**Hand-over note after the customer visit**

The customer runs flying schools and a web shop. They want a ready-built freestyle FPV quadcopter: five-inch propellers, six-cell power, flown through video goggles. Pupils crash it several times a session, on concrete, branches and grass wet with dew. They expect to take 1,500 a year.

**It must accept what they already stock**
- Packs: 22.2 V, 1300 mAh, 86 x 38 x 40 mm, 215 g, XT60 plug.
- Three-blade propellers: 130 mm across, 5 mm bore, hub 7 mm thick.
- Digital video set: camera 20 mm wide, with two M2 holes a side, 6 mm apart; video unit 32.5 x 30.5 x 14.5 mm, with M1.6 holes on a 25.5 mm square.
- Electronics on the usual 30.5 mm square M3 pattern.
- An action camera of 160 g, 34 mm deep, on the standard three-prong M5 mount.

**Targets**
- Fits a case compartment of 340 x 300 x 100 mm with propellers and pack on and the action camera off.
- At most 760 g with pack, without action camera.
- Full thrust at least six times the weight, action camera included.
- Pilot's camera sets anywhere from 20 to 40 degrees upward, by hand, between flights.
- Action camera can lean back 20 degrees with the pack on.
- Whatever breaks most often is changed at the field in 15 minutes with hand tools, with the electronics left in place. That spare must sell for under 8 euros.
- Factory cost under 280 euros without pack.

**About us**
We are a small model-aircraft maker. Our cutting machines have three axes and no cutter under 1.5 mm, and two people do all the assembly.

The designer's answer:

## What the crashes and the throttle ask

With pack and action camera the craft weighs about 843 g, or 8.3 N. Six times that is 50 N, so each rotor must give at least 12.5 N. I size for 16 N each, 64 N in all.

- **Full thrust:** 16 N up at each motor. With the action camera on, each kilogram aboard bears on its support with 64 / 0.843 = 76 N, so that camera presses on its mount with 0.16 x 76 = 12 N.
- **Pack:** without the action camera the figure is 64 / 0.683 = 94 N, and the pack presses with 0.215 x 94 = 20 N.
- **Crash:** I can't put one number on it. Something cheap must break first, and soft pieces must meet the ground first.

## Fitting four 130 mm discs round a narrow body

The motors stand at x ±88 and y ±70 mm, 225 mm across the diagonal. The fore-and-aft discs clear each other by 10 mm. The blades turn at the height of the roof plate, so the body has to fit between the discs. At that height the closest piece, the action camera's mount, clears them by just over 4 mm.

| Choice | Taken | Alternative | Why it loses |
|---|---|---|---|
| Rotor layout | 176 wide, 140 long | Square, same diagonal | Motors at ±79.5 bring the discs to 14.5 from the middle; the nose posts reach 15.5 |
| | | Square, 176 each way | 176 + 130 = 306 long; the case allows 300 |
| Frame | Four separate arms | One cross-shaped plate | One broken arm scraps the plate, and the stack must come off it |
| Crash protection | Soft boots on the arm tips | Rings round the propellers | Beside the camera mount a ring 2 thick has about 1 mm to the blades, and a soft one bends into them; the boots are still needed as feet, and four rings 20 high add about 80 g, which takes 683 g past 760 g |
| Arm and plate sheet | Woven carbon-fibre laminate, which the program lists as phenolic laminate | Phenolic cloth laminate | Cheaper, but about an eighth as stiff: the arm would bend about 2 mm at full thrust |
| Pack | On the roof | Under the floor | Skids over 43 mm tall, or it lands on its cells |
| Motor control | One four-channel board | One board on each arm | Sits where the crashes are, and must be moved with every broken arm |

## Two heights in one frame

The roof plate runs the full length. At the stack, the bottom plate, the 6 mm arms and a middle plate form a sandwich, with 20 mm left above it. The stack needs 19.4: a 4 mm nut, two boards on grommets at 5.7 each, and another 4 mm nut.

The camera body is 19.5 high and 13.5 deep, so at 45 degrees it needs about 23 mm. The middle plate therefore stops short of the nose, and the camera stands over the bottom plate with 28 mm of height.

The video unit's top lies 4.5 mm below the roof plate, exactly the thickness of a power lead. The leads therefore lie in a slot in the roof, inside a soft grommet that leaves them 6 mm.

## The arm, which is meant to be the spare

The arm is 13 wide and 6 thick. The outer clamp screw lies 80 mm from the motor.

- **Stress:** 16 x 80 = 1,280 N mm on about 10.8 mm of width beside the hole gives 20 MPa. The laminate takes about 600.
- **Neck beside the stack screw's notch:** it is only about 5.5 wide. At worst the root presses on the bottom plate with 1,280 / 22.5 = 57 N, some 11 mm away, which gives about 19 MPa.
- **Bending:** 16 x 80² x (80 + 22.5) / (3 x 55,000 x 234) = 0.3 mm.

Two M3 screws hold each arm, in nuts pressed into the middle plate. A notch straddles the stack screw, so the arm slides out sideways with the stack in place. The blank is the same from both faces, so one spare fits all four corners.

## Rotors

I drive each propeller directly from a bought 2207.5 outrunner of 1960 rpm per volt, which gives 4.9 mN m per ampere. Full thrust is estimated at 33 A and 31,000 rpm, or 0.16 N m. The motor gives 0.146 for good and 0.19 in a burst, so full throttle is for bursts only. Hover needs about a tenth of the thrust, near 10,000 rpm. The motor brings two shielded ball bearings and an M5 stud for the stocked propellers.

## Heat and current in the stack

Two transistors of 1.43 milliohm conduct in each channel: 4 x 2 x 30² x 0.00143 = 10 W at 30 A a motor, before switching losses and the rise in resistance with heat, which have to be added. An aluminium spreader lies over the twelve high-side ones on top of the board; the twelve low-side ones are not drawn. I estimate a rise of 62 K at that steady current, still to be tested. The board is meant for 50 A a channel for ten seconds.

Three 20 AWG leads run along each arm under a soft cover, side by side 5.8 wide in a 7 mm tunnel. An eight-way harness joins the boards, a six-way lead feeds the video unit, and the camera's coaxial lead lies on the deck under the stack.

## Cameras

The pilot's camera sits between two soft inserts in the side plates. It turns on its upper side screws; the lower ones run in curved slots whose ends stop it at 15 and 45 degrees. At full thrust its 8 g, with at most 5 mm of offset, asks about 4 N mm. Screw friction is estimated at 190 N mm, yet should slip under a thumb. Roof and mount are notched between the nose posts to open its view upward.

The action camera's fork is soft, with a captive M5 nut and a thumb screw.

## How the pieces are made at 1,500 a year

| Pieces | Material | Process | What it asks of the shape |
|---|---|---|---|
| 4 arms, 3 plates, 2 side plates | Carbon-fibre laminate | Routed, coated | Flat; corner reliefs where square tabs seat |
| 4 long and 4 short posts | Aluminium 6061-T6 | Turned, tapped, anodised | Round, threaded from both ends |
| 4 tip guards, 4 wire covers, bumper, camera mount, 2 inserts, cradle, antenna holder, lead grommet | TPU | Injection moulded | Draft of 0.5 to 1 degree, thick places cored |
| 2 boards | FR4 | Etched, placed, reflowed, coated | 30.5 mm hole pattern |
| Heat spreader | Aluminium 5052-H32 | Laser-cut, tumbled, anodised | Flat |
| Thermal and battery pads | Silicone, foam | Cut from sheet | Flat |

Guards and wire covers run to 6,000 each a year, which pays for moulds against printing. Motors, propellers, video set, antenna, strap, plugs and fasteners are bought.

## Building and mending it

1. Each arm gets its motor, then its guard from below.
2. Screws stand up through the bottom plate as pilots; the arms drop over them.
3. The deck, with posts and wired video unit, goes on and is locked.
4. Bumper and long posts follow.
5. The speed controller goes in and all power leads are soldered, and their joints coated, before the spreader goes on. Then come the wire covers and the flight controller.
6. Camera cage, antenna and roof close the body. Propellers, pack and strap come last.

To change an arm: pull off the guard, take out four motor screws, peel off the wire cover, take out two arm screws and slide the arm out. The motor stays soldered.

## Check against the brief

| Target | Verdict |
|---|---|
| 340 x 300 x 100 mm | Met: 306 x 270 x about 90 |
| 760 g | Met on the maker's 468 g and the pack's 215 g, 683 g together; to be weighed |
| Thrust six times weight | 64 / 8.3 = 7.7 in a burst, on estimated thrust; to be tested |
| Stocked packs, propellers, video set, boards, action camera mount | Met: pack space 86 x 38 x 40, XT60; 7 mm hub and 6.2 mm nut on a 14.8 mm M5 stud; camera 20 wide, screws 6 apart; video unit in a 33 x 31 tray, holes at 25.5; boards at 30.5; three prongs, M5 |
| Pilot's camera 20 to 40 degrees | Met: 15 to 45; hand setting to be tested |
| Action camera leaning 20 degrees | Missed with the pack in its normal place, about 10; about 25 to the bare pack slid back 11 mm. But at 20 the camera's back reaches 17 / cos 20° + 31 x tan 20° = 29.4 mm behind its bolt at the height of the pack's top, and the pack then starts at 33.5, which leaves 4 mm for leads 4.5 thick. With the action camera on, the flying instructions therefore put the pack 16 mm back, 2 short of the lead tie, which leaves them 9, and with it off forward again; how the leads bend there, and how the strap holds so near the pack's rounded front, are to be tested |
| 15-minute repair | To be tested |
| Crashes several times a session | Not shown: the propellers reach 38 mm past the guards and can hit first; crash tests must find what breaks |
| Three axes, no cutter under 1.5 mm | Met: the tightest routed inside corner, 0.8 in radius, takes a 1.6 mm cutter |
| Assembly by two people | Not known until a build is timed against 1,500 a year |
| Dew on grass | Skids drain and bearings are shielded, but the boards lie in the open. Both therefore get a conformal coating with sockets, solder pads, barometer and transistor tops masked, and the soldered joints a coat of their own, which adds two drying steps to the assembly; to be tested |
| 280 euros, 8 euro spare | Not costed; served by one arm for all corners and moulded soft parts |

What stays open:

- **Arm resonance.** About 45 g on an arm of 59 N/mm swings near 180 Hz, close to the 167 Hz of hover. With the action camera on, hover rises to about 186 Hz and meets it. The arm must be stiffened: 8 mm thick, it would swing near 280 Hz. The flight controller's filters must cope with the rest, which is to be tested.
- **The plug.** Four motors at 33 A draw 132 A through an XT60 rated at 60 A, so full throttle must stay short. The speed controller measures the pack's current and cuts it back to 60 A after a burst; a heating test of the plug still has to set the burst's length and the rest before the next. There is no main fuse, as is usual on such craft, and one for these bursts finds no room in the 6 mm lead channel. A short is therefore fed until the plug is pulled, and the flying instructions make that the first thing done after a crash, once the radio has disarmed the motors. The customer has to be asked whether that will do for pupils; if not, a fuse needs a place outside the channel.
- **The view.** The roof hides the upper corners of the pilot's picture, an estimated 4% at 25 degrees and more at steeper settings. Unless the customer agrees to that, the camera must move forward, and the bumper with it: the propellers leave the nose posts less than 2 mm to move apart for a wider notch.
- **Arm removal.** The lower stack nuts still clamp the sandwich when an arm is drawn out, and are hard to reach under the board. How hard it pulls needs a trial; if it binds, sleeves round the stack screws must take the clamping, in wider notches.

design.py (build123d, millimetres) builds the pieces and their assembly, and ends with product, the parts list, where each made piece names the folder of its shop programs. Its other words: bodies: what moves as one, the first standing still; joins: how the copies of a body hold; joints: a tree, each at 0 in the pose drawn; holds_by: the pair that keeps a setting, or hand, or load; stops: copies that meet at the end of a range; cables: drawn only; order: each copy with the way it comes from, and how far; show: about six seconds of the product at work; comes_out: pulls right out; in_place: wound, tied or threaded where it sits; yearly: how many are made in a year; spec: the ratings, loads, sizes and flows of such a product; drives: what moves each axis; tools: tool points with their payload; balances: it walks, flies, swims or balances. Part 1 of 2:

FILE: design.py
"""Five-inch 6S freestyle FPV quadcopter: squashed-X frame, four direct-drive rotors, two-board stack, digital video set.

The nose points to -y, the craft's left is +x, the skids stand on z = 0.
"""
import math
from functools import cache

from build123d import *


# ---------------------------------------------------------------- frame
MOTOR_X, MOTOR_Y = 88, 70  # 225 across the diagonal
ARM_CROSS = 10  # where an arm's axis meets the centre line
ARM_W, ARM_T = 13, 6
SKID_H, BOTTOM_T, MIDDLE_T, TOP_T, BAY_H = 5.5, 2.5, 2, 2.5, 20
Z_ARM = SKID_H + BOTTOM_T
Z_MIDDLE = Z_ARM + ARM_T
Z_DECK = Z_MIDDLE + MIDDLE_T
Z_TOP = Z_DECK + BAY_H
Z_ROOF = Z_TOP + TOP_T
NOSE_H = Z_TOP - Z_ARM
M3, M3_CLEAR, M3_CORE, M3_HEAD_ROOM = 3, 3.2, 2.5, 6.4
PRESS_NUT_HOLE, PRESS_NUT_D, PRESS_NUT_H = 4.2, 5.6, 1.5  # M3 knurled broaching nut
CUTTER_R = 1.2  # least inside corner of the routed pieces, but for the reliefs at tabs and slots
EDGE, LEAD_IN = 0.3, 0.5  # chamfers of the machined and of the moulded pieces
DRAFT, LEAST_DRAFT, SHUT_OFF = 1, 0.5, 3  # of the moulded pieces: on walls, on thin ribs and seats, and where steel shuts on steel
PLAY, SQUEEZE = 0.25, 0.1  # of the moulded pieces, on each side
M3_SINK, SINK_BELOW, STACK_RELIEF = 6.9, 0.1, 4  # ISO 10642 heads under the pack, and holes over the stack screws
NIP = 0.05  # at each end of what stands between the plates, so that the post screws clamp it
STACK = 30.5  # standard flight stack pattern
ARM_SCREWS = [(7, 7), (22, 25)]  # of the rear left arm
ROOT_NOTCH, ROOT_FINGER = 3.8, 6  # the arm slides off its stack screw, so it changes with the stack in place
NOSE_POST, CAGE_POST, BAY_POST, TAIL_POST = (13, -73), (17.5, -37.5), (17.5, 37.5), (13, 77)
POST_D, POST_WAIST, POST_COLLAR, POST_STEP, POST_EAR = 5, 4.4, 7.5, 0.8, 4.2
NOSE_TIP, NOSE_HALF, DECK_END = -84, 15.5, 31.5
TOP_HALF = 19
NOTCH_HALF, NOTCH_Y = NOSE_POST[0] - POST_EAR, -64  # the lens looks up between the nose posts
SLOT_W, SLOT_FROM, SLOT_R, REBATE_W, REBATE_H = 18, 24, 3, 1.1, 1  # the battery leads lie in the top plate, in their grommet
ARM_PAD = [(-13, ARM_W / 2, 3), (-4.5, 12.4, 6), (5, 12.4, 6), (13.5, 5.5, 6), (24, 3.4, 3)]  # x, y, corner radius
SHAFT_RELIEF = 7  # under the motor's end screw

# ---------------------------------------------------------------- nose: camera, side plates, bumper
CAM_Y, CAM_Z = -63, 25.2  # tilt axis
CAM_TILT, CAM_LOW, CAM_HIGH = 25, 15, 45
CAM_W, CAM_H, CAM_BACK, CAM_FRONT, CAM_SCREW_GAP = 20, 19.5, 10.5, 3, 6
LENS_D, LENS_FRONT, GLASS_D = 17.5, 10.7, 11
M2, M2_CLEAR, CAM_SCREW_L, CAM_THREAD = 2, 2.3, 8, 4
SIDE_X, SIDE_T, SIDE_FRONT, SIDE_REAR = 12.5, 2, -70.3, -35
SIDE_TABS = [(-67.5, -62.5), (-43.5, -38.5)]
TAB_H, TAB_LEAD, TAB_PLAY, TAB_END_PLAY, TAB_RELIEF = 2.2, 0.6, 0.08, 0.05, 0.9
BOSS_AT, BOSS_D, BOSS_PROUD = (-64.7, 22.6), 12.4, 0.2
PEG_AT, PEG_D = (-55.5, 22.3), 2.8
BUMPER_HALF, BUMPER_TIP, BUMPER_RIM, BUMPER_TAIL = 18.5, -90, -76, -68
BUMPER_Z, BUMPER_H, BUMPER_SINK, BUMPER_EDGE = 2, 8.2, 1.8, 2.2
CRUSH_Y, CRUSH_L, CRUSH_W, CRUSH_H, CRUSH_PITCH = -86.8, 5.5, 2, 5.5, 7  # three pockets under its nose

# ---------------------------------------------------------------- guards and wire covers
GUARD_OUTLINE = [(-15, 10, 2), (-5.5, 15.5, 9), (6, 15.5, 9), (15, 8.4, 8), (27.3, 6.2, 5.5)]
GUARD_H, GUARD_EDGE, GUARD_LIP = 10.5, 1.4, 0.8  # the lip closes over the arm
SKID_FOOT, SKID_FLANK, SKID_BLEND, SKID_EDGE = 13.4, 33, 2.8, 1  # a cone, its flank that many degrees from upright
SKID_WALL, DRAIN_D, HEAD_POCKET = 2.4, 2, 1.9
GUARD_RIBS, GUARD_RIB_PITCH = 3, 5.2  # on each side of the rim
COVER_FROM, COVER_TO, COVER_H = 22, 64, 5  # measured from the motor
TUNNEL_W, TUNNEL_H = 7, 3.6
RIB_FIRST, RIB_PITCH, RIB_COUNT, RIB_W, RIB_PROUD, NIB = 29.5, 8.4, 4, 1.6, 0.7, 1

# ---------------------------------------------------------------- action camera fork (standard three-prong face, M5)
FORK_Y, FORK_Z, FORK_R, PRONG, PRONG_GAP = -52, 50.7, 7.5, 3, 3.2
FORK_HALF = 1.5 * PRONG + PRONG_GAP
FORK_REACH, FORK_RISE = 15, 7.5  # of the curves at its foot
MOUNT_T, MOUNT_EAR, MOUNT_SINK = 3, 4.8, 0.7
M5, M5_CLEAR, M5_FLATS, NUT_GRIP = 5, 5.3, 8, 0.2
KNOB_D, KNOB_FROM, KNOB_TO, KNOB_RIM_D, KNOB_RIM_T, THUMB_LENGTH = 14, 4.5, 12.5, 17.4, 3, 23

# ---------------------------------------------------------------- motor 2207.5, heights from its foot
MOTOR_PCD, FOOT_T, TUBE_D = 16, 3.5, 11  # standard 16 x 16 M3 foot
BEARING_BORE, BEARING_D, BEARING_W, BEARING_Z = 4, 9, 4, (2.8, 10.6)  # 684ZZ
STATOR_D, STATOR_H, STATOR_Z, SLOTS, TOOTH_W = 22, 7.5, 6.5, 12, 1.8
POLES, AIR_GAP, MAGNET_T, RING_T = 14, 0.2, 1.4, 0.8
BELL_D, BELL_Z, BELL_ROOF, BELL_RIM, SEAT_Z, SEAT_D, SPOKES = 28, 5, 16.2, 17, 18.5, 12, 6
STUD, STUD_LAND, SHAFT_END, WASHER_T = 14.8, 5.5, 1.7, 0.5  # the plain land and the shaft's lower end
SLEEVE_END, WIRE_D, WIRE_PITCH, WIRE_Z = 16, 1.8, 2, 2.1  # three 20 AWG leads

# ---------------------------------------------------------------- propeller 5.1 x 3.6, three blades
HUB_D, HUB_H, HUB_BORE, BLADES = 13.6, 7, 5, 3  # the bore is a push fit on the stud's plain land
FLANGE_D, FLANGE_T = 10.5, 0.9  # of the propeller nut
HUB_POCKET = (3.9, 5.4, 4.5)  # inner and outer radius, depth
TRAILING_T = 0.25
# radius, leading edge y and z, trailing edge y and z, thickness, camber, fullness of the tail; the first three rows flare into the hub
BLADE = [(4.2, 5.1, 4.2, -5.1, 2.8, 5.8, 0, 0.4), (6.8, 4.2, 4.7, -4.3, 2.1, 4, 0, 0.4), (9.4, 4.1, 5.3, -4.4, 1.3, 3, 0.1, 0.3), (12, 4.4, 5.8, -4.9, 0.6, 2.5, 0.3, 0.2),
         (18, 5.4, 6.4, -6.2, -0.2, 1.9, 0.6, 0.1), (26, 6.2, 6.6, -7.4, 0, 1.5, 0.8, 0.1), (36, 6.3, 6.5, -8.2, 0.9, 1.2, 0.8, 0.1), (46, 5, 6.1, -8, 2, 1, 0.7, 0.1),
         (54, 3.2, 5.7, -7.4, 2.9, 0.8, 0.5, 0.1), (60, 1, 5.2, -6.7, 3.4, 0.6, 0.3, 0.1), (64.7, -2.6, 4.6, -5.6, 4, 0.3, 0.1, 0.1)]
PROP_ANGLES = [45, -8, 0, 123]

# ---------------------------------------------------------------- stack
BOARD_T, BOARD_HOLE, NUT_H, NUT_COLLAR = 1.6, 4, 2.4, 1.6
GROMMET_D, SHORT_LIP, LONG_LIP = 6.6, 0.9, 3.2  # as the top nuts squeeze them; the long lips face each other
GROMMET_H = SHORT_LIP + BOARD_T + LONG_LIP
Z_GROMMET = Z_DECK + NUT_H + NUT_COLLAR
Z_ESC = Z_GROMMET + SHORT_LIP
Z_FC = Z_ESC + BOARD_T + 2 * LONG_LIP
Z_STACK_TOP = Z_GROMMET + 2 * GROMMET_H
ESC_SIDE, ESC_TAIL, ESC_TAB, ESC_LEDGE, BOARD_R = 40, 26, 36, 2, 3  # 46 x 44 over the battery tab and the motor pads' ledges
FC_W, FC_L = 38, 41
PHASE_PITCH, PHASE_PAD_X, FET_X, FET_SIDE, FET_H = 3.9, 20.1, 14.2, 3.3, 0.8
PHASE_Y = [(k + 0.5) * PHASE_PITCH for k in range(3)]
BATTERY_PAD = (6.5, 22.8)  # plus on the left
CAP_PADS = [(16.6, 22.8), (11.8, 22.8)]  # minus, plus: the minus pad lies 3 from the nearest plus pad
THERMAL_T, SPREADER_T, SPREADER_EAR = 0.5, 0.8, (11, 13.3)
SH_DEPTH, SH_H, SH_MOUTH, SH_INSET, SH_GRIP, PLUG_OUT = 4.25, 2.9, 3, 0.8, 0.05, 2  # JST SH, pitch 1
USB_W, USB_H, USB_L, USB_Y, USB_PROUD = 8.9, 3.2, 7.3, -2, 0.3  # USB-C receptacle
CAP_D, CAP_L, CAP_PITCH, CAP_Y, CAP_Z = 10, 20, 5, 33, 23.8
CAP_END = CAP_L / 2
CLIP_X, CLIP_W, CLIP_T, CLIP_BARB = 7, 3, 1.3, 0.5

# ---------------------------------------------------------------- video unit and antenna
VTX_W, VTX_L, VTX_H, VTX_Y, VTX_HOLES = 32.5, 30.5, 14.5, 57, 25.5  # standard 25.5 M1.6 pattern
M16, M16_CLEAR, VTX_THREAD, VTX_SOCKET_Z = 1.6, 1.8, 4, 10.2
COAX_PLUG, COAX_SOCKET_Z = (8.6, 3, 1.4), 1.8  # tongue of the camera lead's plugs: width, depth, height
FEED_X, FEED_Z, UFL_D, UFL_H = 6, 11, 2, 1.2  # two U.FL sockets in the unit's back
CRADLE_FLOOR, CRADLE_WALL, CRADLE_RIB, CRADLE_H, SLEEVE_D = 1, 1.2, 2, 12, 7.8  # floor, wall and rib
Z_VTX = Z_DECK + CRADLE_FLOOR
ANTENNA_FOOT, ANTENNA_LEAN = (84.5, 27), 31
STEM_D, STEM_L, HEAD_D, HEAD_L = 3.6, 27, 15, 19
STEM_TAIL, TONGUE_T = 4.5, 1.6  # the stem stands out of the holder, and a cable tie draws it against a tongue
CUP_D, CUP_TOP, TUBE_OD, TUBE_FOOT = 18, 39.5, 7, 10
FUNNEL = 4  # in the cup's floor: it leads the stem in and keeps the wall even
BRIDGE_X, BRIDGE_H, BRIDGE_T, SLEEVE_BAND = (4, 10.3), 9, 5, (-8.5, -2)  # where the bridge leaves the tube and meets a sleeve

# ---------------------------------------------------------------- battery, plug, strap
PAD_W, PAD_T, PAD_FROM, PAD_TO = 27, 3, -29, 60
PACK_W, PACK_H, PACK_FRONT, PACK_REAR, PACK_NOSE_R, WRAP_T, CELLS = 38, 40, -29.5, 56.5, 11, 0.5, 6
Z_PACK = Z_ROOF + PAD_T
Z_PACK_TOP = Z_PACK + PACK_H
XT_W, XT_H, XT_PINS, XT_Y, XT_SHROUD, XT_GRIP, XT_NOSE = 16, 8.2, 7.2, 39, 16, 12, 7.5  # XT60
LEAD_D, LEAD_BEND = 4.5, 13.5  # 12 AWG silicone
LEAD_X, LEAD_Y = 5.2, 78  # the craft's leads run forward that far to each side of the middle, and rise so far back that the pack can slide 18 to clear an action camera
LINER_T, LINER_PLAY, LINER_LIP, UPSTAND_T, TIE_Z = 1.2, 0.15, 3, 3.2, 49.5
SMALL_TIE, LARGE_TIE = (2.5, 1, 5, 4.7, 3.6), (3.6, 1.2, 6.4, 6.2, 4.6)  # band's width and thickness; head's length, width and height
STRAP_W, STRAP_T, STRAP_Y = 20, 1.5, 1.8
TAIL_W, TAIL_Y, TAIL_END, STITCH = 17, 3.2, 48.5, 3.3
BALANCE_AT, BALANCE_TILT, BALANCE_SIZE = (2.5, -39.5, 60), 31, (20, 7, 6)  # seven-way JST XH

CORNERS = {"front right": (-1, -1), "front left": (1, -1), "rear left": (1, 1), "rear right": (-1, 1)}
ARM_ANGLE = math.degrees(math.atan2(MOTOR_Y - ARM_CROSS, MOTOR_X))
BASE = (Align.CENTER, Align.CENTER, Align.MIN)


# ================================================================ helpers
def pair(x, y):
    return [(-x, y), (x, y)]


def four(x, y):
    return [(sx * x, sy * y) for sx, sy in CORNERS.values()]


def polar(r, angle):
    return r * math.cos(math.radians(angle)), r * math.sin(math.radians(angle))


def rounded(corners):
    """A polygon of (x, y, corner radius)."""
    area = sum(a[0] * b[1] - b[0] * a[1] for a, b in zip(corners, corners[1:] + corners[:1]))
    with BuildSketch() as shape:
        Polygon(*[c[:2] for c in corners[::1 if area > 0 else -1]], align=None)
        for x, y, r in corners:
            if r:
                fillet(shape.vertices().sort_by_distance((x, y, 0))[0], r)
    return shape.sketch


def left_and_right(half):
    return half + [(-x, y, r) for x, y, r in reversed(half) if x]


def both_edges(half):
    return half + [(x, -y, r) for x, y, r in reversed(half)]


def on_arm(x, y):
    """A point of the rear left quarter, in its arm's coordinates: from the motor, x outward."""
    return tuple(Vector(x - MOTOR_X, y - MOTOR_Y).rotate(Axis.Z, -ARM_ANGLE))[:2]


def at_motor(corner, z=0, flipped=False):
    sx, sy = corner
    angle = math.degrees(math.atan2(sy * (MOTOR_Y - ARM_CROSS), sx * MOTOR_X))
    return Location((sx * MOTOR_X, sy * MOTOR_Y, z), (0, 0, angle)) * Rot(180 * flipped, 0, 0)


def turned(profile):
    """A solid of revolution about z from (radius, z) corners."""
    with BuildPart() as body:
        with BuildSketch(Plane.XZ):
            Polygon(*profile, align=None)
        revolve(axis=Axis.Z)
    return body.part


def lean(height, angle=DRAFT):
    """How far a drafted wall leans over that height."""
    return height * math.tan(math.radians(angle))


def facing_down(z):
    """A plane for outlines that are symmetric about the x axis, from which they are drawn downward."""
    return Plane((0, 0, z), x_dir=(1, 0, 0), z_dir=(0, 0, -1))


def ring(bore, outside, z0, z1):
    return turned([(bore / 2, z0), (outside / 2, z0), (outside / 2, z1), (bore / 2, z1)])


def bore(d, length, lead=LEAD_IN):
    """A hole from z = 0 up, with a lead-in at both ends."""
    r = d / 2
    return turned([(0, 0), (r + lead, 0), (r, lead), (r, length - lead), (r + lead, length), (0, length)])


def mouths(plate, side, places):
    """The edges of the holes and slots at those places, on the plate's lower (0) or upper (-1) face."""
    wires = [w for face in plate.faces().filter_by(Plane.XY).group_by(Axis.Z)[side] for w in face.inner_wires()]
    return [e for w in wires if any(math.dist(tuple(w.bounding_box().center())[:2], p) < 0.1 for p in places) for e in w.edges()]


def sector(r0, r1, angle, corner=0):
    """Part of an annulus, astride the x axis."""
    with BuildSketch() as shape:
        Circle(r1)
        Circle(r0, mode=Mode.SUBTRACT)
        Polygon((0, 0), polar(2 * r1, -angle / 2), polar(2 * r1, angle / 2), align=None, mode=Mode.INTERSECT)
        if corner:
            fillet(shape.vertices(), corner)
    return shape.sketch


MOTOR_HOLES = [polar(MOTOR_PCD / 2, 45 + 90 * k) for k in range(4)]
STACK_HOLES = four(STACK / 2, STACK / 2)
ARM_HOLES = [p for screw in ARM_SCREWS for p in four(*screw)]
FRONT_POSTS = pair(*NOSE_POST) + pair(*CAGE_POST)
REAR_POSTS = pair(*BAY_POST) + pair(*TAIL_POST)
TAB_PLACES = [p for y0, y1 in SIDE_TABS for p in pair(SIDE_X + SIDE_T / 2, (y0 + y1) / 2)]
VTX_SCREWS = [(x, VTX_Y + y) for x, y in four(VTX_HOLES / 2, VTX_HOLES / 2)]


# ================================================================ frame
@cache
def arm_outline():
    half, gap = ARM_W / 2, 0.1
    near, far = (STACK - ROOT_NOTCH) / 2, (STACK + ROOT_NOTCH) / 2
    edge = ARM_CROSS + half / math.cos(math.radians(ARM_ANGLE)) + ROOT_FINGER * math.tan(math.radians(ARM_ANGLE))
    root = [(15, gap, 2), (gap, gap, 2), (gap, near, 1), (far, near, 1.8), (far, far, 1.8), (ROOT_FINGER, far, 1), (ROOT_FINGER, edge, 1)]  # the four roots butt
    return rounded(both_edges(ARM_PAD) + [(-78, -half, 20)] + [(*on_arm(x, y), r) for x, y, r in root])


@cache
def make_arm():
    holes = MOTOR_HOLES + [on_arm(*p) for p in ARM_SCREWS]
    with BuildPart() as arm:
        with BuildSketch():
            add(arm_outline())
            Circle(SHAFT_RELIEF / 2, mode=Mode.SUBTRACT)
            with Locations(*holes):
                Circle(M3_CLEAR / 2, mode=Mode.SUBTRACT)
        extrude(amount=ARM_T / 2, both=True)
        chamfer(mouths(arm, 0, holes) + mouths(arm, -1, holes), EDGE)
    return arm.part


def tab_slots():
    """Square at their ends, with a relief for the cutter in each corner"""
    width, length = SIDE_T + 2 * TAB_PLAY, SIDE_TABS[0][1] - SIDE_TABS[0][0] + 2 * TAB_END_PLAY
    with BuildSketch() as slots, Locations(*TAB_PLACES):
        Rectangle(width, length)
        with GridLocations(width, length - 2 * TAB_RELIEF, 2, 2):
            Circle(TAB_RELIEF)
    return slots.sketch


def chevron(y, half, length):
    """A lightening window that points to the nose"""
    return rounded(left_and_right([(0, y - length / 2, 1.5), (half, y - length / 6, 1.5), (half, y + length / 2, CUTTER_R), (0, y + length / 4, 1.5)]))


@cache
def bottom_outline():
    ear = CAGE_POST[0] + POST_EAR
    nose = NOSE_POST[0] + POST_EAR
    return rounded(left_and_right([(NOSE_HALF - 3, NOSE_TIP, 5), (nose, NOSE_POST[1] - 3, 6), (nose, -50, 12), (ear, -41, 6), (ear + 0.5, -32, 3), (31, -26, 5),
                                   (21, -11, 12), (21, 11, 12), (31, 26, 5), (20, DECK_END + 0.5, 5), (0, 22, 14)]))


@cache
def make_bottom_plate():
    with BuildPart() as plate:
        with BuildSketch():
            add(bottom_outline())
            add(tab_slots(), mode=Mode.SUBTRACT)
            for y in (-60, -42):
                add(chevron(y, 7, 14), mode=Mode.SUBTRACT)
            with Locations(*ARM_HOLES, *STACK_HOLES, *FRONT_POSTS):
                Circle(M3_CLEAR / 2, mode=Mode.SUBTRACT)
        extrude(amount=BOTTOM_T)
        chamfer(mouths(plate, 0, ARM_HOLES + STACK_HOLES + FRONT_POSTS) + mouths(plate, -1, TAB_PLACES), EDGE)
    return plate.part


@cache
def make_middle_plate():
    ear, tail = BAY_POST[0] + POST_EAR, TAIL_POST[1] + POST_EAR
    with BuildPart() as plate:
        with BuildSketch():  # over the arm roots, and on as the rear deck
            add(rounded(left_and_right([(0, -22, 14), (20, -DECK_END - 0.5, 5), (31, -26, 5), (21, -11, 12), (21, 11, 12), (31, 26, 5), (ear, 32, 3), (ear, 41, 5),
                                        (17.5, 47, 8), (17.5, tail, POST_EAR), (7, tail, 3), (0, tail - 4, 6)])))
            for y in (VTX_Y - 7, VTX_Y + 7):
                add(chevron(y, 7, 12), mode=Mode.SUBTRACT)
            with Locations(*ARM_HOLES):
                Circle(PRESS_NUT_HOLE / 2, mode=Mode.SUBTRACT)
            with Locations(*STACK_HOLES, *REAR_POSTS):
                Circle(M3_CLEAR / 2, mode=Mode.SUBTRACT)
            with Locations(*VTX_SCREWS):
                Circle(M16_CLEAR / 2, mode=Mode.SUBTRACT)
        extrude(amount=MIDDLE_T)
        chamfer(mouths(plate, 0, ARM_HOLES + STACK_HOLES + REAR_POSTS + VTX_SCREWS) + mouths(plate, -1, ARM_HOLES), EDGE)
    return plate.part


def lead_slot(more, end=TAIL_POST[1] + 3 * POST_EAR):
    """That much wider than the top plate's slot, which is open at the tail"""
    half = SLOT_W / 2 + more
    return rounded(left_and_right([(half, SLOT_FROM - more, SLOT_R + more), (half, end, 1.5)]))


@cache
def make_top_plate():
    ear, end = CAGE_POST[0] + POST_EAR, NOSE_POST[0] + POST_EAR
    nose, tail = NOSE_POST[1] - POST_EAR, TAIL_POST[1] + POST_EAR
    with BuildPart() as plate:
        with BuildSketch():
            add(rounded(left_and_right([(NOTCH_HALF, NOTCH_Y, 4), (NOTCH_HALF, nose, 4), (end, nose, POST_EAR), (end, -66, 10), (ear, -40, 8), (ear, -33, 6), (TOP_HALF, -26, 10), (TOP_HALF, 26, 10),
                                        (ear, 33, 6), (ear, 41, 6), (end, 52, 10), (end, tail, POST_EAR), (SLOT_W / 2, tail, 1), (SLOT_W / 2, SLOT_FROM, SLOT_R)])))
            add(tab_slots(), mode=Mode.SUBTRACT)
            for y in (-49, -27, 0):
                add(chevron(y, 8, 16), mode=Mode.SUBTRACT)
            with Locations(*FRONT_POSTS, *REAR_POSTS):
                Circle(M3_CLEAR / 2, mode=Mode.SUBTRACT)
            with Locations(*STACK_HOLES):
                Circle(STACK_RELIEF / 2, mode=Mode.SUBTRACT)
        extrude(amount=TOP_T)
        chamfer(mouths(plate, 0, TAB_PLACES + STACK_HOLES) + mouths(plate, -1, FRONT_POSTS + pair(*TAIL_POST)), EDGE)
        with Locations(*[(x, y, TOP_T) for x, y in pair(*BAY_POST)]):
            CounterSinkHole(M3_CLEAR / 2, M3_SINK / 2, counter_sink_angle=90)
        with BuildSketch(Plane.XY.offset(TOP_T)):  # the grommet's roof lies flush in this rebate
            add(lead_slot(REBATE_W))
        extrude(amount=-REBATE_H, mode=Mode.SUBTRACT)
    return plate.part


@cache
def make_side_plate():
    """Drawn flat: its x is the craft's y, its y the craft's z."""
    middle, low, high = (Z_ARM + Z_TOP) / 2, Z_ARM - NIP, Z_TOP + NIP
    with BuildPart() as plate:
        with BuildSketch():
            add(rounded([(SIDE_FRONT, low, 0.5), (-60, low, 0.3), (-57, low + 5.5, 5), (-48.5, low + 5.5, 5), (-46, low, 0.3), (SIDE_REAR, low, 0.5), (SIDE_REAR, Z_ARM + 4.5, 1),
                         (-49.5, middle, 3.5), (SIDE_REAR, Z_TOP - 4, 1), (SIDE_REAR, high, 0.5), (-48, high, 0.5), (-53, Z_TOP - 2.4, 4), (-58, high, 0.5), (SIDE_FRONT, high, 0.5)]))
            for y0, y1 in SIDE_TABS:
                with BuildSketch(mode=Mode.PRIVATE) as tab:
                    Rectangle(y1 - y0, 2 * TAB_H)
                    chamfer(tab.vertices(), TAB_LEAD)
                with Locations(((y0 + y1) / 2, Z_ARM), ((y0 + y1) / 2, Z_TOP)):
                    add(tab.sketch)
                with Locations(*[(y, z) for y in (y0 - 0.8, y1 + 0.8) for z in (low, high)]):
                    Circle(0.8, mode=Mode.SUBTRACT)  # reliefs, so that the shoulders seat
            with Locations(BOSS_AT):
                Circle(BOSS_D / 2 - SQUEEZE, mode=Mode.SUBTRACT)
            with Locations(PEG_AT):
                Circle(PEG_D / 2 - SQUEEZE, mode=Mode.SUBTRACT)
        extrude(amount=SIDE_T)
        chamfer(mouths(plate, 0, [PEG_AT]) + mouths(plate, -1, [PEG_AT]), EDGE)
    return plate.part


def post(length):
    r, waist, step = POST_D / 2, POST_WAIST / 2, POST_STEP
    with BuildPart() as body:
        with BuildSketch(Plane.XZ):
            Polygon((0, 0), (r, 0), (r, POST_COLLAR - step), (waist, POST_COLLAR), (waist, length - POST_COLLAR), (r, length - POST_COLLAR + step), (r, length), (0, length), align=None)
        revolve(axis=Axis.Z)
        chamfer(body.edges().filter_by(GeomType.CIRCLE).group_by(Axis.Z)[0] + body.edges().filter_by(GeomType.CIRCLE).group_by(Axis.Z)[-1], EDGE)
        Cylinder(M3_CORE / 2, length, align=BASE, mode=Mode.SUBTRACT)
        with Locations((0, 0, 0), (0, 0, length - POST_COLLAR)):
            Cylinder(M3 / 2, POST_COLLAR, align=BASE, mode=Mode.SUBTRACT)  # M3 at both ends
    return body.part


@cache
def make_long_post():
    return post(NOSE_H)


@cache
def make_short_post():
    return post(BAY_H)


# ================================================================ soft pieces, moulded in TPU 95A
def arm_tip(more):
    """The arm's outline inside its guard, that much wider."""
    with BuildSketch() as tip:
        add(rounded(both_edges([(GUARD_OUTLINE[0][0] - 5, ARM_W / 2, 0), *ARM_PAD])))
        if more:
            offset(amount=more)
    return tip.sketch


@cache
def make_tip_guard():
    """A boot that snaps over the arm's tip and covers the motor screws. In the arm's coordinates, the skid on z = 0."""
    top, rim, foot = SKID_H + GUARD_H, GUARD_OUTLINE[1][1] + ARM_PAD[1][1], SKID_FOOT / 2
    with BuildPart() as guard:
        for plane, height in ((Plane.XY.offset(Z_ARM), top - Z_ARM), (facing_down(Z_ARM), Z_ARM - SKID_H)):  # widest at the parting line
            with BuildSketch(plane):
                add(rounded(both_edges(GUARD_OUTLINE)))
            extrude(amount=height, taper=DRAFT)
        fillet(guard.edges().group_by(Axis.Z)[0] + guard.edges().group_by(Axis.Z)[-1], GUARD_EDGE)
        with BuildSketch(Plane.XZ):  # skid
            shoulder = foot + lean(SKID_H, SKID_FLANK)
            add(rounded([(0, 0, 0), (foot, 0, SKID_EDGE), (shoulder, SKID_H, SKID_BLEND), (shoulder + 2, SKID_H, 0), (shoulder + 2, Z_ARM, 0), (0, Z_ARM, 0)]))
        revolve(axis=Axis.Z)
        with BuildSketch(Plane.XY.offset(Z_ARM)):  # pocket for the arm
            add(arm_tip(0))
        extrude(amount=ARM_T, taper=-LEAST_DRAFT, mode=Mode.SUBTRACT)
        with BuildSketch(facing_down(top)):  # the lip's lead-in
            add(arm_tip(0))
        extrude(amount=top - Z_MIDDLE, taper=30, mode=Mode.SUBTRACT)
        with BuildSketch(Plane.XY.offset(Z_ARM)):
            add(arm_tip(-GUARD_LIP))
        extrude(amount=GUARD_H, mode=Mode.SUBTRACT)
        with BuildSketch(Plane.XY.offset(top - GUARD_EDGE)), GridLocations(GUARD_RIB_PITCH, rim, GUARD_RIBS, 2):  # ribs on the rim
            Circle(RIB_W / 2)
        extrude(amount=GUARD_EDGE + RIB_PROUD, taper=DRAFT)
        fillet(guard.edges().group_by(Axis.Z)[-1], RIB_PROUD / 2)
        hollow = foot - SKID_WALL / 2  # the skid is hollow and drains, and the screws' heads lie in pockets
        add(turned([(0, 0), (DRAIN_D / 2, 0), (DRAIN_D / 2, SKID_WALL), (hollow, SKID_WALL), (hollow + lean(Z_ARM - SKID_WALL, SKID_FLANK), Z_ARM), (0, Z_ARM)]), mode=Mode.SUBTRACT)
        with Locations(*[(x, y, Z_ARM - HEAD_POCKET) for x, y in MOTOR_HOLES]):
            Cone(M3_HEAD_ROOM / 2 - 1.1, M3_HEAD_ROOM / 2 + 0.1, HEAD_POCKET, align=BASE, mode=Mode.SUBTRACT)
    return guard.part


@cache
def make_wire_cover():
    """In the arm's coordinates, its feet on z = 0."""
    half, crest = ARM_W / 2, COVER_H + RIB_PROUD
    with BuildPart() as rib:  # it ends in nibs over the arm's edges
        with BuildSketch(Plane.YZ):
            add(rounded(left_and_right([(half, 0, 0), (half + lean(NIB, 5), -NIB, 0), (half + 0.9, -NIB, 0), (half + 1, 0, 0), (half - 0.4, crest, 2.6)])))
        extrude(amount=RIB_W / 2, both=True)
        with BuildSketch(Plane.XZ):
            add(rounded(left_and_right([(RIB_W / 2 - lean(NIB), -NIB, 0), (RIB_W / 2, 0, 0), (RIB_W / 2 - lean(crest), crest, 0)])))
        extrude(amount=ARM_W, both=True, mode=Mode.INTERSECT)
    with BuildPart() as cover:
        with BuildSketch(Plane.YZ.offset(-COVER_TO)):
            add(rounded(left_and_right([(half, 0, 0), (half - 0.8, COVER_H, 2.2)])))
        extrude(amount=COVER_TO - COVER_FROM)
        with BuildSketch(Plane.XZ):
            add(cover_side())
        extrude(amount=ARM_W, both=True, mode=Mode.INTERSECT)
        with Locations(*[(-RIB_FIRST - k * RIB_PITCH, 0) for k in range(RIB_COUNT)]):
            add(rib.part)
        with BuildSketch(Plane.YZ):
            add(tunnel())
        extrude(amount=-COVER_TO, mode=Mode.SUBTRACT)
    return cover.part


def cover_side():
    """A wire cover from the side, with its sloped ends."""
    return rounded([(-COVER_FROM, 0, 0), (-COVER_FROM, 0.8, 0), (-COVER_FROM - 4.2, COVER_H + 0.5, 0), (-COVER_TO + 7.5, COVER_H + 0.5, 0), (-COVER_TO, 0.8, 0), (-COVER_TO, 0, 0)])


def tunnel():
    """The way of the three leads under a wire cover"""
    return rounded(left_and_right([(TUNNEL_W / 2 + lean(TUNNEL_H, 5), 0, 0), (TUNNEL_W / 2, TUNNEL_H, 1)]))


@cache
def make_nose_bumper():
    top = BUMPER_Z + BUMPER_H
    plan = rounded(left_and_right([(BUMPER_HALF, BUMPER_TIP, 10), (BUMPER_HALF, BUMPER_RIM, 3)]))
    apron = rounded(left_and_right([(BUMPER_HALF - 1, BUMPER_RIM - 4, 0), (BUMPER_HALF - 1, BUMPER_TAIL, 4)]))
    below = Plane((0, 0, SKID_H), x_dir=(-1, 0, 0), z_dir=(0, 0, -1))
    with BuildPart() as floor:  # it runs back under the nose posts
        with BuildSketch(below):
            add(apron)
        extrude(amount=SKID_H - BUMPER_Z, taper=DRAFT)
        fillet(floor.edges().group_by(Axis.Z)[0].sort_by(Axis.Y)[1:], 1.4)
    with BuildPart() as bumper:
        for plane, height in ((Plane.XY.offset(SKID_H), top - SKID_H), (below, SKID_H - BUMPER_Z)):  # widest at the parting line
            with BuildSketch(plane):
                add(plan)
            extrude(amount=height, taper=DRAFT)
        fillet(bumper.edges().group_by(Axis.Z)[0] + bumper.edges().group_by(Axis.Z)[-1], BUMPER_EDGE)
        add(floor.part)
        add(tongue_room(), mode=Mode.SUBTRACT)
        with BuildSketch(Plane.XY.offset(BUMPER_Z)), Locations((0, CRUSH_Y)), GridLocations(CRUSH_PITCH, 0, 3, 1):
            SlotOverall(CRUSH_L, CRUSH_W)
        extrude(amount=CRUSH_H, taper=DRAFT, mode=Mode.SUBTRACT)
        with Locations(*[(x, y, BUMPER_Z) for x, y in pair(*NOSE_POST)]):
            Cylinder(M3_HEAD_ROOM / 2, BUMPER_SINK, align=BASE, mode=Mode.SUBTRACT)
            Cylinder(M3_CLEAR / 2 + 0.1, SKID_H - BUMPER_Z, align=BASE, mode=Mode.SUBTRACT)
    return bumper.part


@cache
def tongue_room():
    """The bumper's pocket for the bottom plate's tongue, its roof rising to the mouth"""
    with BuildPart() as room:
        with BuildSketch(Plane.XY.offset(SKID_H)):
            add(bottom_outline())
            offset(amount=PLAY)
        extrude(amount=2 * BOTTOM_T)
        with BuildSketch(Plane.YZ):
            Polygon((NOSE_TIP - 1, SKID_H), (BUMPER_TAIL + 1, SKID_H), (BUMPER_TAIL + 1, Z_ARM + 2 * LEAD_IN), (BUMPER_RIM - 1, Z_ARM + LEAD_IN), (NOSE_TIP - 1, Z_ARM), align=None)
        extrude(amount=2 * BUMPER_HALF, both=True, mode=Mode.INTERSECT)
    return room.part


def flared(half, reach, rise, top):
    """A side view of the fork: upright in the middle, running out in two hollow curves."""
    foot, waist = Z_ROOF + MOUNT_T, Z_ROOF + MOUNT_T + rise
    at = lambda z: half - lean(z - FORK_Z, LEAST_DRAFT)  # true to size at the bolt
    with BuildSketch() as side:
        with BuildLine():
            for s in (-1, 1):
                Polyline((0, Z_ROOF), (s * reach, Z_ROOF), (s * reach, foot))
                TangentArc((s * at(waist), waist), (s * reach, foot), tangent=(s * lean(1, LEAST_DRAFT), -1))
                Polyline((s * at(waist), waist), (s * at(top), top), (0, top))
        make_face()
    return side.sketch


@cache
def make_camera_mount():
    """A 34 deep action camera leans back 10 degrees to the pack as drawn, 25 with the pack slid back 11 and its leads tucked under the strap, and 33 with it at the lead tie."""
    foot, across = Z_ROOF + MOUNT_T, Plane.YZ.shift_origin((0, FORK_Y, FORK_Z))
    with BuildPart() as mount:
        with BuildSketch(Plane.YZ.shift_origin((0, FORK_Y, 0))):
            add(flared(FORK_R, FORK_REACH, FORK_RISE, FORK_Z))
            with Locations((0, FORK_Z)):
                Circle(FORK_R)
        extrude(amount=TOP_HALF, both=True)
        with BuildSketch(Plane.XZ):
            add(flared(FORK_HALF, FORK_REACH, FORK_RISE, FORK_Z + 2 * FORK_R))
        extrude(amount=-NOSE_TIP, mode=Mode.INTERSECT)
        with BuildSketch(across.offset(-FORK_HALF)):  # socket that keeps the nut from turning
            Circle(FORK_R - 1.5)
        extrude(amount=-2)
        with BuildSketch(across.offset(-FORK_HALF)):
            RegularPolygon((M5_FLATS - NUT_GRIP) / 2, 6, major_radius=False)
        extrude(amount=-TOP_HALF, mode=Mode.SUBTRACT)
        with BuildSketch(across.offset(-FORK_HALF - 2 + LEAD_IN)):  # the socket's lead-in
            RegularPolygon((M5_FLATS - NUT_GRIP) / 2, 6, major_radius=False)
        with BuildSketch(across.offset(-FORK_HALF - 2)):
            RegularPolygon((M5_FLATS - NUT_GRIP) / 2 + LEAD_IN, 6, major_radius=False)
        loft(mode=Mode.SUBTRACT)
        with BuildSketch(across.offset(FORK_HALF)):  # spot face for the thumb screw
            Circle(M5)
        extrude(amount=TOP_HALF, mode=Mode.SUBTRACT)
        with BuildSketch(Plane.XZ), Locations(*pair((PRONG + PRONG_GAP) / 2, 0)):  # the two gaps
            add(rounded(left_and_right([(PRONG_GAP / 2 + lean(z - FORK_Z, LEAST_DRAFT), z, 0) for z in (foot, FORK_Z + 2 * FORK_R)])))
        extrude(amount=-NOSE_TIP, mode=Mode.SUBTRACT)
        with BuildSketch(Plane.XY.offset(FORK_Z)), Locations(*pair((PRONG + PRONG_GAP) / 2, FORK_Y + FORK_R)):  # lead-in of both gaps, over the prongs' crowns
            Trapezoid(PRONG_GAP + 4 * LEAD_IN, 2 * LEAD_IN, 45, rotation=180)
        revolve(axis=Axis((0, FORK_Y, FORK_Z), (1, 0, 0)), revolution_arc=180, mode=Mode.SUBTRACT)
        with Locations(across.offset(-FORK_HALF)):
            add(bore(M5_CLEAR, 2 * FORK_HALF), mode=Mode.SUBTRACT)
        with BuildPart() as base:
            with BuildSketch(Plane.XY.offset(Z_ROOF)):
                add(rounded(left_and_right([(NOTCH_HALF, FORK_Y - FORK_REACH - 1, 3), (NOTCH_HALF, NOSE_POST[1] - MOUNT_EAR, 4), (NOSE_POST[0] + MOUNT_EAR - 0.5, NOSE_POST[1] - MOUNT_EAR, MOUNT_EAR),
                                            (CAGE_POST[0] + MOUNT_EAR + 0.5, CAGE_POST[1] + MOUNT_EAR, MOUNT_EAR)])))
            extrude(amount=MOUNT_T)
            fillet(base.edges().group_by(Axis.Z)[-1], 0.8)
        with Locations(*[(x, y, foot) for x, y in FRONT_POSTS]):
            CounterBoreHole(M3_CLEAR / 2 + 0.1, M3_HEAD_ROOM / 2 - 0.2, MOUNT_SINK, MOUNT_T)
    return mount.part


def lower_screw(tilt):
    """Where the camera's lower side screw lies (y, z) at that tilt."""
    dy, dz = polar(CAM_SCREW_GAP, -90 - tilt)
    return CAM_Y + dy, CAM_Z + dz


@cache
def make_left_insert():
    """A soft mount for the camera: its boss and peg are a squeeze fit in the side plate."""
    with BuildPart() as insert:
        with BuildSketch(Plane.YZ.offset(CAM_W / 2)):  # flange between camera and side plate
            add(rounded([(SIDE_FRONT, BOSS_AT[1] - 8, 2), (-58, BOSS_AT[1] - 8, 4), (-52, BOSS_AT[1] - 2, 3), (-52, BOSS_AT[1] + 2, 3), (-58, BOSS_AT[1] + 8, 4), (SIDE_FRONT, BOSS_AT[1] + 8, 2)]))
        extrude(amount=SIDE_X - CAM_W / 2)
        with BuildSketch(Plane.YZ.offset(SIDE_X)):
            with Locations(BOSS_AT):
                Circle(BOSS_D / 2)
            with Locations((SIDE_FRONT - BOSS_D / 2, BOSS_AT[1])):
                Rectangle(BOSS_D, BOSS_D, mode=Mode.SUBTRACT)
            with Locations(PEG_AT):
                Circle(PEG_D / 2)
        extrude(amount=SIDE_T + BOSS_PROUD)
        chamfer(insert.edges().filter_by(GeomType.CIRCLE).group_by(Axis.X)[-1], EDGE)
        with BuildSketch(Plane.YZ):  # pivot, and the slot whose ends stop the tilt
            with Locations((CAM_Y, CAM_Z)):
                Circle(M2_CLEAR / 2)
            SlotArc(Edge.make_three_point_arc(lower_screw(CAM_LOW + 1), lower_screw(CAM_TILT), lower_screw(CAM_HIGH - 1)), M2_CLEAR)
        extrude(amount=CAM_W, mode=Mode.SUBTRACT)
    return insert.part


@cache
def make_right_insert():
    with BuildPart() as insert:
        add(mirror(make_left_insert(), Plane.YZ, mode=Mode.PRIVATE))
    return insert.part


@cache
def make_video_cradle():
    """Tray of the video unit, with sleeves for two posts and clips for the capacitor."""
    inner_w, inner_l = VTX_W + 2 * PLAY, VTX_L + 2 * PLAY
    front, clip, deck = VTX_Y - inner_l / 2, CAP_D / 2 - SQUEEZE, Plane.XY.offset(Z_DECK)
    half, notch, rib_h = inner_w / 2 + CRADLE_WALL, CLIP_X - CLIP_W / 2, CRADLE_H - 1.5
    with BuildPart() as clips:
        with BuildSketch(deck), Locations(*pair(CLIP_X, front - CRADLE_RIB / 2)):
            Rectangle(CLIP_W, front - CRADLE_RIB / 2 - CAP_Y + clip + CLIP_T, align=(Align.CENTER, Align.MAX))
        extrude(amount=CAP_Z + CAP_D / 3 - Z_DECK, taper=LEAST_DRAFT)
        with BuildSketch(Plane.YZ), Locations((CAP_Y, CAP_Z)):
            Circle(clip)
            throat = clip - CLIP_BARB  # the mouth, with a lead-in
            add(rounded(left_and_right([(throat, 0, 0), (throat, math.sqrt(clip ** 2 - throat ** 2), 0), (throat + LEAD_IN, CAP_D / 3, 0), (throat + LEAD_IN, CAP_D, 0)])))
        extrude(amount=CAP_L, both=True, mode=Mode.SUBTRACT)
    with BuildPart() as cradle:
        with BuildSketch(deck):
            add(rounded(left_and_right([(notch, front, 0), (notch, BAY_POST[1], 0), (half, BAY_POST[1], 0), (half, VTX_Y + inner_l / 2 - 0.2, 2)])))
            with Locations((0, VTX_Y)):
                RectangleRounded(19, 22, 3, mode=Mode.SUBTRACT)  # cooling air from below
        extrude(amount=CRADLE_FLOOR, taper=LEAST_DRAFT)
        with BuildSketch(deck), Locations(*pair((half + notch) / 2, front - CRADLE_RIB / 2)):  # a rib from each sleeve; the camera lead's plug lies between them
            Rectangle(half - notch, CRADLE_RIB)
        extrude(amount=rib_h, taper=LEAST_DRAFT)
        with BuildSketch(deck), Locations(*pair(half - CRADLE_WALL / 2, BAY_POST[1] + 15)):  # under a plug in the unit's USB socket
            Rectangle(CRADLE_WALL, 26)
        extrude(amount=4, taper=LEAST_DRAFT)
        with BuildSketch(deck), Locations(*pair(CAP_END + PLAY + CRADLE_RIB / 2, front - CRADLE_RIB / 2)):  # stops at both ends of the capacitor
            Rectangle(CRADLE_RIB, front - CRADLE_RIB / 2 - CAP_Y - CAP_PITCH / 2, align=(Align.CENTER, Align.MAX))
        extrude(amount=rib_h, taper=LEAST_DRAFT)
        add(clips.part)
        with Locations(*[(x, y, Z_DECK) for x, y in pair(*BAY_POST)]):
            Cone(SLEEVE_D / 2 + lean(CRADLE_H, LEAST_DRAFT), SLEEVE_D / 2, CRADLE_H, align=BASE)
            add(bore(POST_D + PLAY, CRADLE_H), mode=Mode.SUBTRACT)
        with Locations(*[(x, y, Z_DECK) for x, y in VTX_SCREWS]):
            Cylinder(M16_CLEAR / 2 + 0.1, CRADLE_FLOOR, align=BASE, mode=Mode.SUBTRACT)
    return cradle.part


ANTENNA_PLACE = Location((0, *ANTENNA_FOOT), (-ANTENNA_LEAN, 0, 0))


@cache
def antenna_room():
    """The holder's bore and cup, along z from its foot. The head drops in, and lifts out when the tie is cut"""
    stem, cup = STEM_D / 2 + SQUEEZE, HEAD_D / 2 + SQUEEZE
    return turned([(0, 0), (stem, 0), (stem + lean(STEM_L, LEAST_DRAFT), STEM_L - FUNNEL), (stem + FUNNEL, STEM_L), (cup, STEM_L), (cup + lean(CUP_TOP - STEM_L, LEAST_DRAFT), CUP_TOP - LEAD_IN),
                   (cup + LEAD_IN, CUP_TOP), (0, CUP_TOP)])


def on_holder(y, z):
    """A point of the craft's side view, in the antenna holder's y and z."""
    return tuple(Plane(ANTENNA_PLACE).to_local_coords(Vector(0, y, z)))[1:]


def sleeve_band():
    """Between these heights a sleeve passes behind its post, above and below them before it"""
    low, high, reach = *SLEEVE_BAND, 2 * SLEEVE_D
    middle, closing = on_holder(TAIL_POST[1], Z_DECK + BAY_H / 2)[0], lean(reach, SHUT_OFF)
    return rounded([(middle - reach, low - closing, 0), (middle + reach, low + closing, 0), (middle + reach, high - closing, 0), (middle - reach, high + closing, 0)])


@cache
def make_antenna_holder():
    """Along z from the antenna's foot."""
    neck, high, craft = STEM_L - 7, BAY_H + 2 * NIP, ANTENNA_PLACE.inverse()
    feet = [craft * Location((x, y, Z_DECK - NIP)) for x, y in pair(*TAIL_POST)]
    with BuildPart() as band:
        with BuildSketch(Plane.YZ):
            add(sleeve_band())
        extrude(amount=TAIL_POST[0] + SLEEVE_D, both=True)
    with BuildPart() as front_windows:
        with Locations(*feet):
            Box(POST_D, SLEEVE_D, high, align=(Align.CENTER, Align.MAX, Align.MIN))
        add(band.part, mode=Mode.INTERSECT)
    with BuildPart() as rear_windows:
        with Locations(*feet):
            Box(POST_D, SLEEVE_D, high, align=(Align.CENTER, Align.MIN, Align.MIN))
        add(band.part, mode=Mode.SUBTRACT)
    with BuildPart() as holder:
        with BuildSketch(Plane.XZ):  # tube and cup
            with BuildLine():
                Polyline((TUBE_OD / 2, neck), (TUBE_FOOT / 2, 0), (0, 0), (0, CUP_TOP), (CUP_D / 2, CUP_TOP), (CUP_D / 2, STEM_L + 3))
                Spline((CUP_D / 2, STEM_L + 3), (CUP_D / 2 - 2, STEM_L - 3), (TUBE_OD / 2, neck), tangents=[(0, -1), (-1, -1)])
            make_face()
        revolve(axis=Axis.Z)
        at_tube, at_post = Vector(0, BRIDGE_H / 2 + 1), Vector(on_holder(TAIL_POST[1], Z_TOP - LEAD_IN - BRIDGE_H / 2))
        for s in (-1, 1):  # the bridge
            with BuildSketch(Plane.YZ.offset(s * BRIDGE_X[0])) as root, Locations(at_tube):
                SlotOverall(BRIDGE_H, BRIDGE_T, rotation=90 + ANTENNA_LEAN / 2)
            way = Vector(s * (BRIDGE_X[1] - BRIDGE_X[0]), *tuple(at_post - at_tube)[:2])
            extrude(amount=way.length, dir=way.normalized())
        extrude(root.sketch, amount=-2 * BRIDGE_X[0])
        with Locations(*feet):  # two sleeves that stretch over the posts
            Cylinder(SLEEVE_D / 2, high, align=BASE)
            add(bore(POST_D - 2 * SQUEEZE, high), mode=Mode.SUBTRACT)
        add([front_windows.part, rear_windows.part], mode=Mode.SUBTRACT)
        add(antenna_room(), mode=Mode.SUBTRACT)
        with BuildSketch():  # tongue behind the stem
            with Locations((0, TONGUE_T / 2)):
                Circle((STEM_D + TONGUE_T) / 2)
            Rectangle(STEM_D + TONGUE_T, STEM_D + TONGUE_T, align=(Align.CENTER, Align.MIN), mode=Mode.INTERSECT)
            Circle(STEM_D / 2, mode=Mode.SUBTRACT)
        extrude(amount=-STEM_TAIL)
    return holder.part


def tied_bundle(front):
    """The two leads and the upstand behind them, from that y back."""
    half, back = (XT_PINS + LEAD_D) / 2, LEAD_Y + LEAD_D / 2 + UPSTAND_T
    return rounded(left_and_right([(half, front, LEAD_D / 2 if front < LEAD_Y else 0), (half, back, 1.2)]))

@cache
def make_lead_grommet():
    """A roofed channel that keeps the battery leads off the plate and takes their pull on an upstand. It slides into the slot from the tail, and the antenna holder shuts it in"""
    face, wall, ledge = LEAD_Y + LEAD_D / 2, SLOT_W / 2 - LINER_PLAY, Z_ROOF - REBATE_H
    back, roof_end, shoulder = face + UPSTAND_T, face - XT_W - 1, TIE_Z - LARGE_TIE[3] / 2
    with BuildPart() as cheeks:  # they brace the upstand
        with BuildSketch(Plane.XY.offset(Z_ROOF)):
            add(rounded(left_and_right([(wall, LEAD_Y - LEAD_D, 0), (wall, back, 1.5)])))
        extrude(amount=shoulder - Z_ROOF, taper=LEAST_DRAFT)
        with BuildSketch(Plane.YZ):
            Polygon((LEAD_Y - LEAD_D / 2, Z_ROOF), (back, Z_ROOF), (back, shoulder), (face, shoulder), align=None)
        extrude(amount=SLOT_W, both=True, mode=Mode.INTERSECT)
    with BuildPart() as grommet:
        with BuildSketch(Plane.XY.offset(Z_TOP - LINER_PLAY)):
            add(lead_slot(-LINER_PLAY, back))
        extrude(amount=TOP_T + LINER_PLAY)
        with BuildSketch(Plane.XY.offset(ledge)):  # roof, flush with the plate
            add(lead_slot(REBATE_W - LINER_PLAY, back))
        extrude(amount=REBATE_H)
        with BuildSketch(Plane.XY.offset(Z_TOP - LINER_PLAY)):  # lip under the plate, as far as the holder's sleeves
            add(lead_slot(LINER_LIP, TAIL_POST[1] - SLEEVE_D / 2))
        lip = extrude(amount=-LINER_T, mode=Mode.PRIVATE)
        add(lip.chamfer(LEAD_IN, None, lip.edges().group_by(Axis.Z)[-1].sort_by(Axis.Y)[:1]))
        add(cheeks.part)
        with BuildSketch(Plane.XY.offset(ledge)):  # the channel
            add(lead_slot(-LINER_PLAY - LINER_T, face))
        extrude(amount=-2 * TOP_T, mode=Mode.SUBTRACT)
        with BuildSketch(Plane.XY.offset(ledge)), Locations((0, (roof_end + face) / 2)):  # the plug passes here, edgewise
            RectangleRounded(2 * (wall - LINER_T), face - roof_end, 1.5)
        extrude(amount=TIE_Z - ledge, taper=-LEAST_DRAFT, mode=Mode.SUBTRACT)
        with BuildSketch(Plane.XY.offset(shoulder)):
            add(tied_bundle(face))
            offset(amount=-lean(shoulder - ledge, LEAST_DRAFT))
        extrude(amount=TIE_Z + LARGE_TIE[0] - shoulder, taper=LEAST_DRAFT)
    return grommet.part


# ================================================================ propellers, bought
def blade_section(row):
    """A cambered aerofoil with a round nose and a thin trailing edge, which fills out toward the hub."""
    r, y0, z0, y1, z1, thick, camber, full = row
    lead, trail = Vector(r, y0, z0), Vector(r, y1, z1)
    up = (trail - lead).normalized().cross(Vector(1, 0, 0))

    def skin(side):
        poles = [(0, 0), (0, side * 0.5 * thick), (0.45, side * 0.7 * thick + 2.7 * camber), (0.92, side * (full * thick + TRAILING_T / 2)), (1, side * TRAILING_T / 2)]
        return Edge.make_bezier(*[lead + (trail - lead) * along + up * out for along, out in poles])

    back, face = skin(1), skin(-1)
    return Wire([back, Edge.make_line(back @ 1, face @ 1), face])


def hub_hollows():
    """The bore and three pockets that keep the hub's walls even."""
    with BuildPart() as hollows:
        add(bore(HUB_BORE, HUB_H, EDGE))  # fits the motor's M5 stud
        with BuildSketch():
            with PolarLocations(0, BLADES, 60):
                add(sector(*HUB_POCKET[:2], 70, 0.6))
        extrude(amount=HUB_POCKET[2], taper=1)
    return hollows.part


@cache
def make_anticlockwise_propeller():
    """At 31,000 rpm a blade pulls 255 N on the 27 mm2 of its flared root: 11 MPa with its thrust."""
    with BuildPart() as prop:
        Cylinder(HUB_D / 2, HUB_H, align=BASE, rotation=(0, 0, 60))
        with PolarLocations(0, BLADES):
            add(Solid.make_loft([blade_section(row) for row in BLADE]))
        add(hub_hollows(), mode=Mode.SUBTRACT)
    return prop.part


@cache
def make_clockwise_propeller():
    with BuildPart() as prop:
        add(mirror(make_anticlockwise_propeller(), Plane.XZ, mode=Mode.PRIVATE))
    return prop.part


# ================================================================ motor, bought as a unit
MAGNET_R = STATOR_D / 2 + AIR_GAP
RING_D = 2 * (MAGNET_R + MAGNET_T + RING_T)


@cache
def make_motor_base():
    tube_top = BEARING_Z[1] + BEARING_W
    with BuildPart() as base:
        add(turned([(0, 0), (10.4, 0), (12, FOOT_T), (0, FOOT_T)]))
        with PolarLocations(12.4, 4):
            Cylinder(5.6, FOOT_T, align=BASE, mode=Mode.SUBTRACT)  # open between the four legs
        with Locations((-9, 0)):
            Box(6, 7, 0.8, align=BASE)  # tongue under the leads
        Cylinder(TUBE_D / 2, tube_top, align=BASE)
        Cylinder(TUBE_D / 2 + 0.4, STATOR_Z, align=BASE)  # shoulder for the stator
        Cylinder(BEARING_D / 2 - 0.7, tube_top, align=BASE, mode=Mode.SUBTRACT)
        Cylinder(BEARING_D / 2, BEARING_Z[0] + BEARING_W, align=BASE, mode=Mode.SUBTRACT)
        with Locations((0, 0, BEARING_Z[1])):
            Cylinder(BEARING_D / 2, BEARING_W, align=BASE, mode=Mode.SUBTRACT)
        with Locations(*MOTOR_HOLES):
            Cylinder(M3 / 2, FOOT_T, align=BASE, mode=Mode.SUBTRACT)
    return base.part


@cache
def make_motor_stator():
    with BuildPart() as stator:
        with BuildSketch(Plane.XY.offset(STATOR_Z)):
            Circle(TUBE_D / 2 + 1)
            with PolarLocations(STATOR_D / 2 - 3, SLOTS):
                Rectangle(5.2, TOOTH_W)
            with PolarLocations(0, SLOTS):
                add(sector(STATOR_D / 2 - 0.7, STATOR_D / 2, 23))
            Circle(TUBE_D / 2, mode=Mode.SUBTRACT)
        extrude(amount=STATOR_H)
    return stator.part


@cache
def make_motor_winding():
    middle = STATOR_Z + STATOR_H / 2
    with BuildPart() as coil:
        with BuildSketch(Plane.YZ.offset(6.6)), Locations((0, middle)):
            RectangleRounded(3.2, STATOR_H + 2.4, 1.2)
        with BuildSketch(Plane.YZ.offset(10)), Locations((0, middle)):
            RectangleRounded(4.8, STATOR_H + 3.6, 1.9)
        loft()
        with Locations((8, 0, middle)):
            Box(6, TOOTH_W, STATOR_H, mode=Mode.SUBTRACT)
    with BuildPart() as winding:
        with PolarLocations(0, SLOTS):
            add(coil.part)
        add(ring(12.6, 14.4, STATOR_Z - 1.2, STATOR_Z - 0.4))  # links between the coils
    return winding.part


@cache
def make_bearing_outer_ring():
    with BuildPart() as outer:
        r = BEARING_D / 2
        add(turned([(r, 0), (r, BEARING_W), (r - 0.7, BEARING_W), (r - 0.7, BEARING_W - 0.2), (2.9, BEARING_W - 0.2), (2.9, BEARING_W - 0.4), (r - 0.7, BEARING_W - 0.4),
                    (r - 0.7, 0.4), (2.9, 0.4), (2.9, 0.2), (r - 0.7, 0.2), (r - 0.7, 0)]))  # with both shields
        with Locations((0, 0, BEARING_W / 2)), PolarLocations(3.35, 7):
            Sphere(0.65)
    return outer.part


@cache
def make_bearing_inner_ring():
    return ring(BEARING_BORE, 5.34, 0, BEARING_W)


@cache
def make_motor_bell():
    r, hub = BELL_D / 2, BEARING_Z[1] + BEARING_W
    with BuildPart() as bell:
        add(turned([(RING_D / 2, BELL_Z), (r - 0.2, BELL_Z), (r, BELL_Z + 0.3), (r, BELL_RIM - 0.3), (r - 1, BELL_RIM + 0.5), (SEAT_D / 2 + 2, SEAT_Z - 0.3), (SEAT_D / 2, SEAT_Z - 0.3),
                    (SEAT_D / 2, SEAT_Z), (M5 / 2, SEAT_Z), (M5 / 2, hub + 0.6), (4, hub + 0.6), (5.5, BELL_ROOF + 0.4), (MAGNET_R + 0.6, BELL_ROOF), (MAGNET_R + 0.6, STATOR_Z + STATOR_H + 0.5),
                    (RING_D / 2, STATOR_Z + STATOR_H + 0.5)]))
        with BuildSketch(Plane.XY.offset(BELL_ROOF - 0.5)):
            with PolarLocations(0, SPOKES):
                add(sector(SEAT_D / 2 + 0.4, MAGNET_R + 0.4, 46, 1.2))  # air windows between the spokes
        extrude(amount=3, mode=Mode.SUBTRACT)
    return bell.part


@cache
def make_flux_ring():
    return ring(RING_D - 2 * RING_T, RING_D, BELL_Z, STATOR_Z + STATOR_H + 0.5)


@cache
def make_magnet():
    with BuildPart() as magnet:
        with BuildSketch(Plane.XY.offset(STATOR_Z - 0.5)):
            add(sector(MAGNET_R, MAGNET_R + MAGNET_T, 21))
        extrude(amount=STATOR_H + 1)
    return magnet.part


@cache
def make_motor_shaft():
    hub, top = BEARING_Z[1] + BEARING_W, SEAT_Z + STUD
    return turned([(M3 / 2, SHAFT_END), (BEARING_BORE / 2, SHAFT_END), (BEARING_BORE / 2, hub), (2.6, hub), (3.6, hub + 0.6), (M5 / 2, hub + 0.6), (M5 / 2, top - 0.5), (M5 / 2 - 0.5, top), (1, top), (1, 6.5), (M3 / 2, 6.5)])


@cache
def make_shaft_washer():
    return ring(BEARING_BORE, 5.6, BEARING_Z[0] - WASHER_T, BEARING_Z[0])


@cache
def make_shaft_o_ring():
    cord = BEARING_Z[0] - WASHER_T - SHAFT_END
    with BuildPart() as o_ring:
        with Locations((0, 0, SHAFT_END + cord / 2)):
            Torus(BEARING_BORE / 2 + cord / 2, cord / 2)
    return o_ring.part


@cache
def make_shaft_screw():
    with BuildPart() as screw:
        add(turned([(0, 0.4), (2.6, 0.4), (3, 0.8), (3, SHAFT_END), (M3 / 2, SHAFT_END), (M3 / 2, SHAFT_END + 4), (0, SHAFT_END + 4)]))
        with BuildSketch():
            RegularPolygon(0.75, 6, major_radius=False)
        extrude(amount=1.8, mode=Mode.SUBTRACT)
    return screw.part


@cache
def make_lead_sleeve():
    with BuildPart() as sleeve:
        with BuildSketch(Plane.YZ.offset(-SLEEVE_END)), Locations((0, WIRE_Z)):
            SlotOverall(6.6, 2 * (WIRE_Z - 0.8))
        extrude(amount=SLEEVE_END - 8)
    return sleeve.part
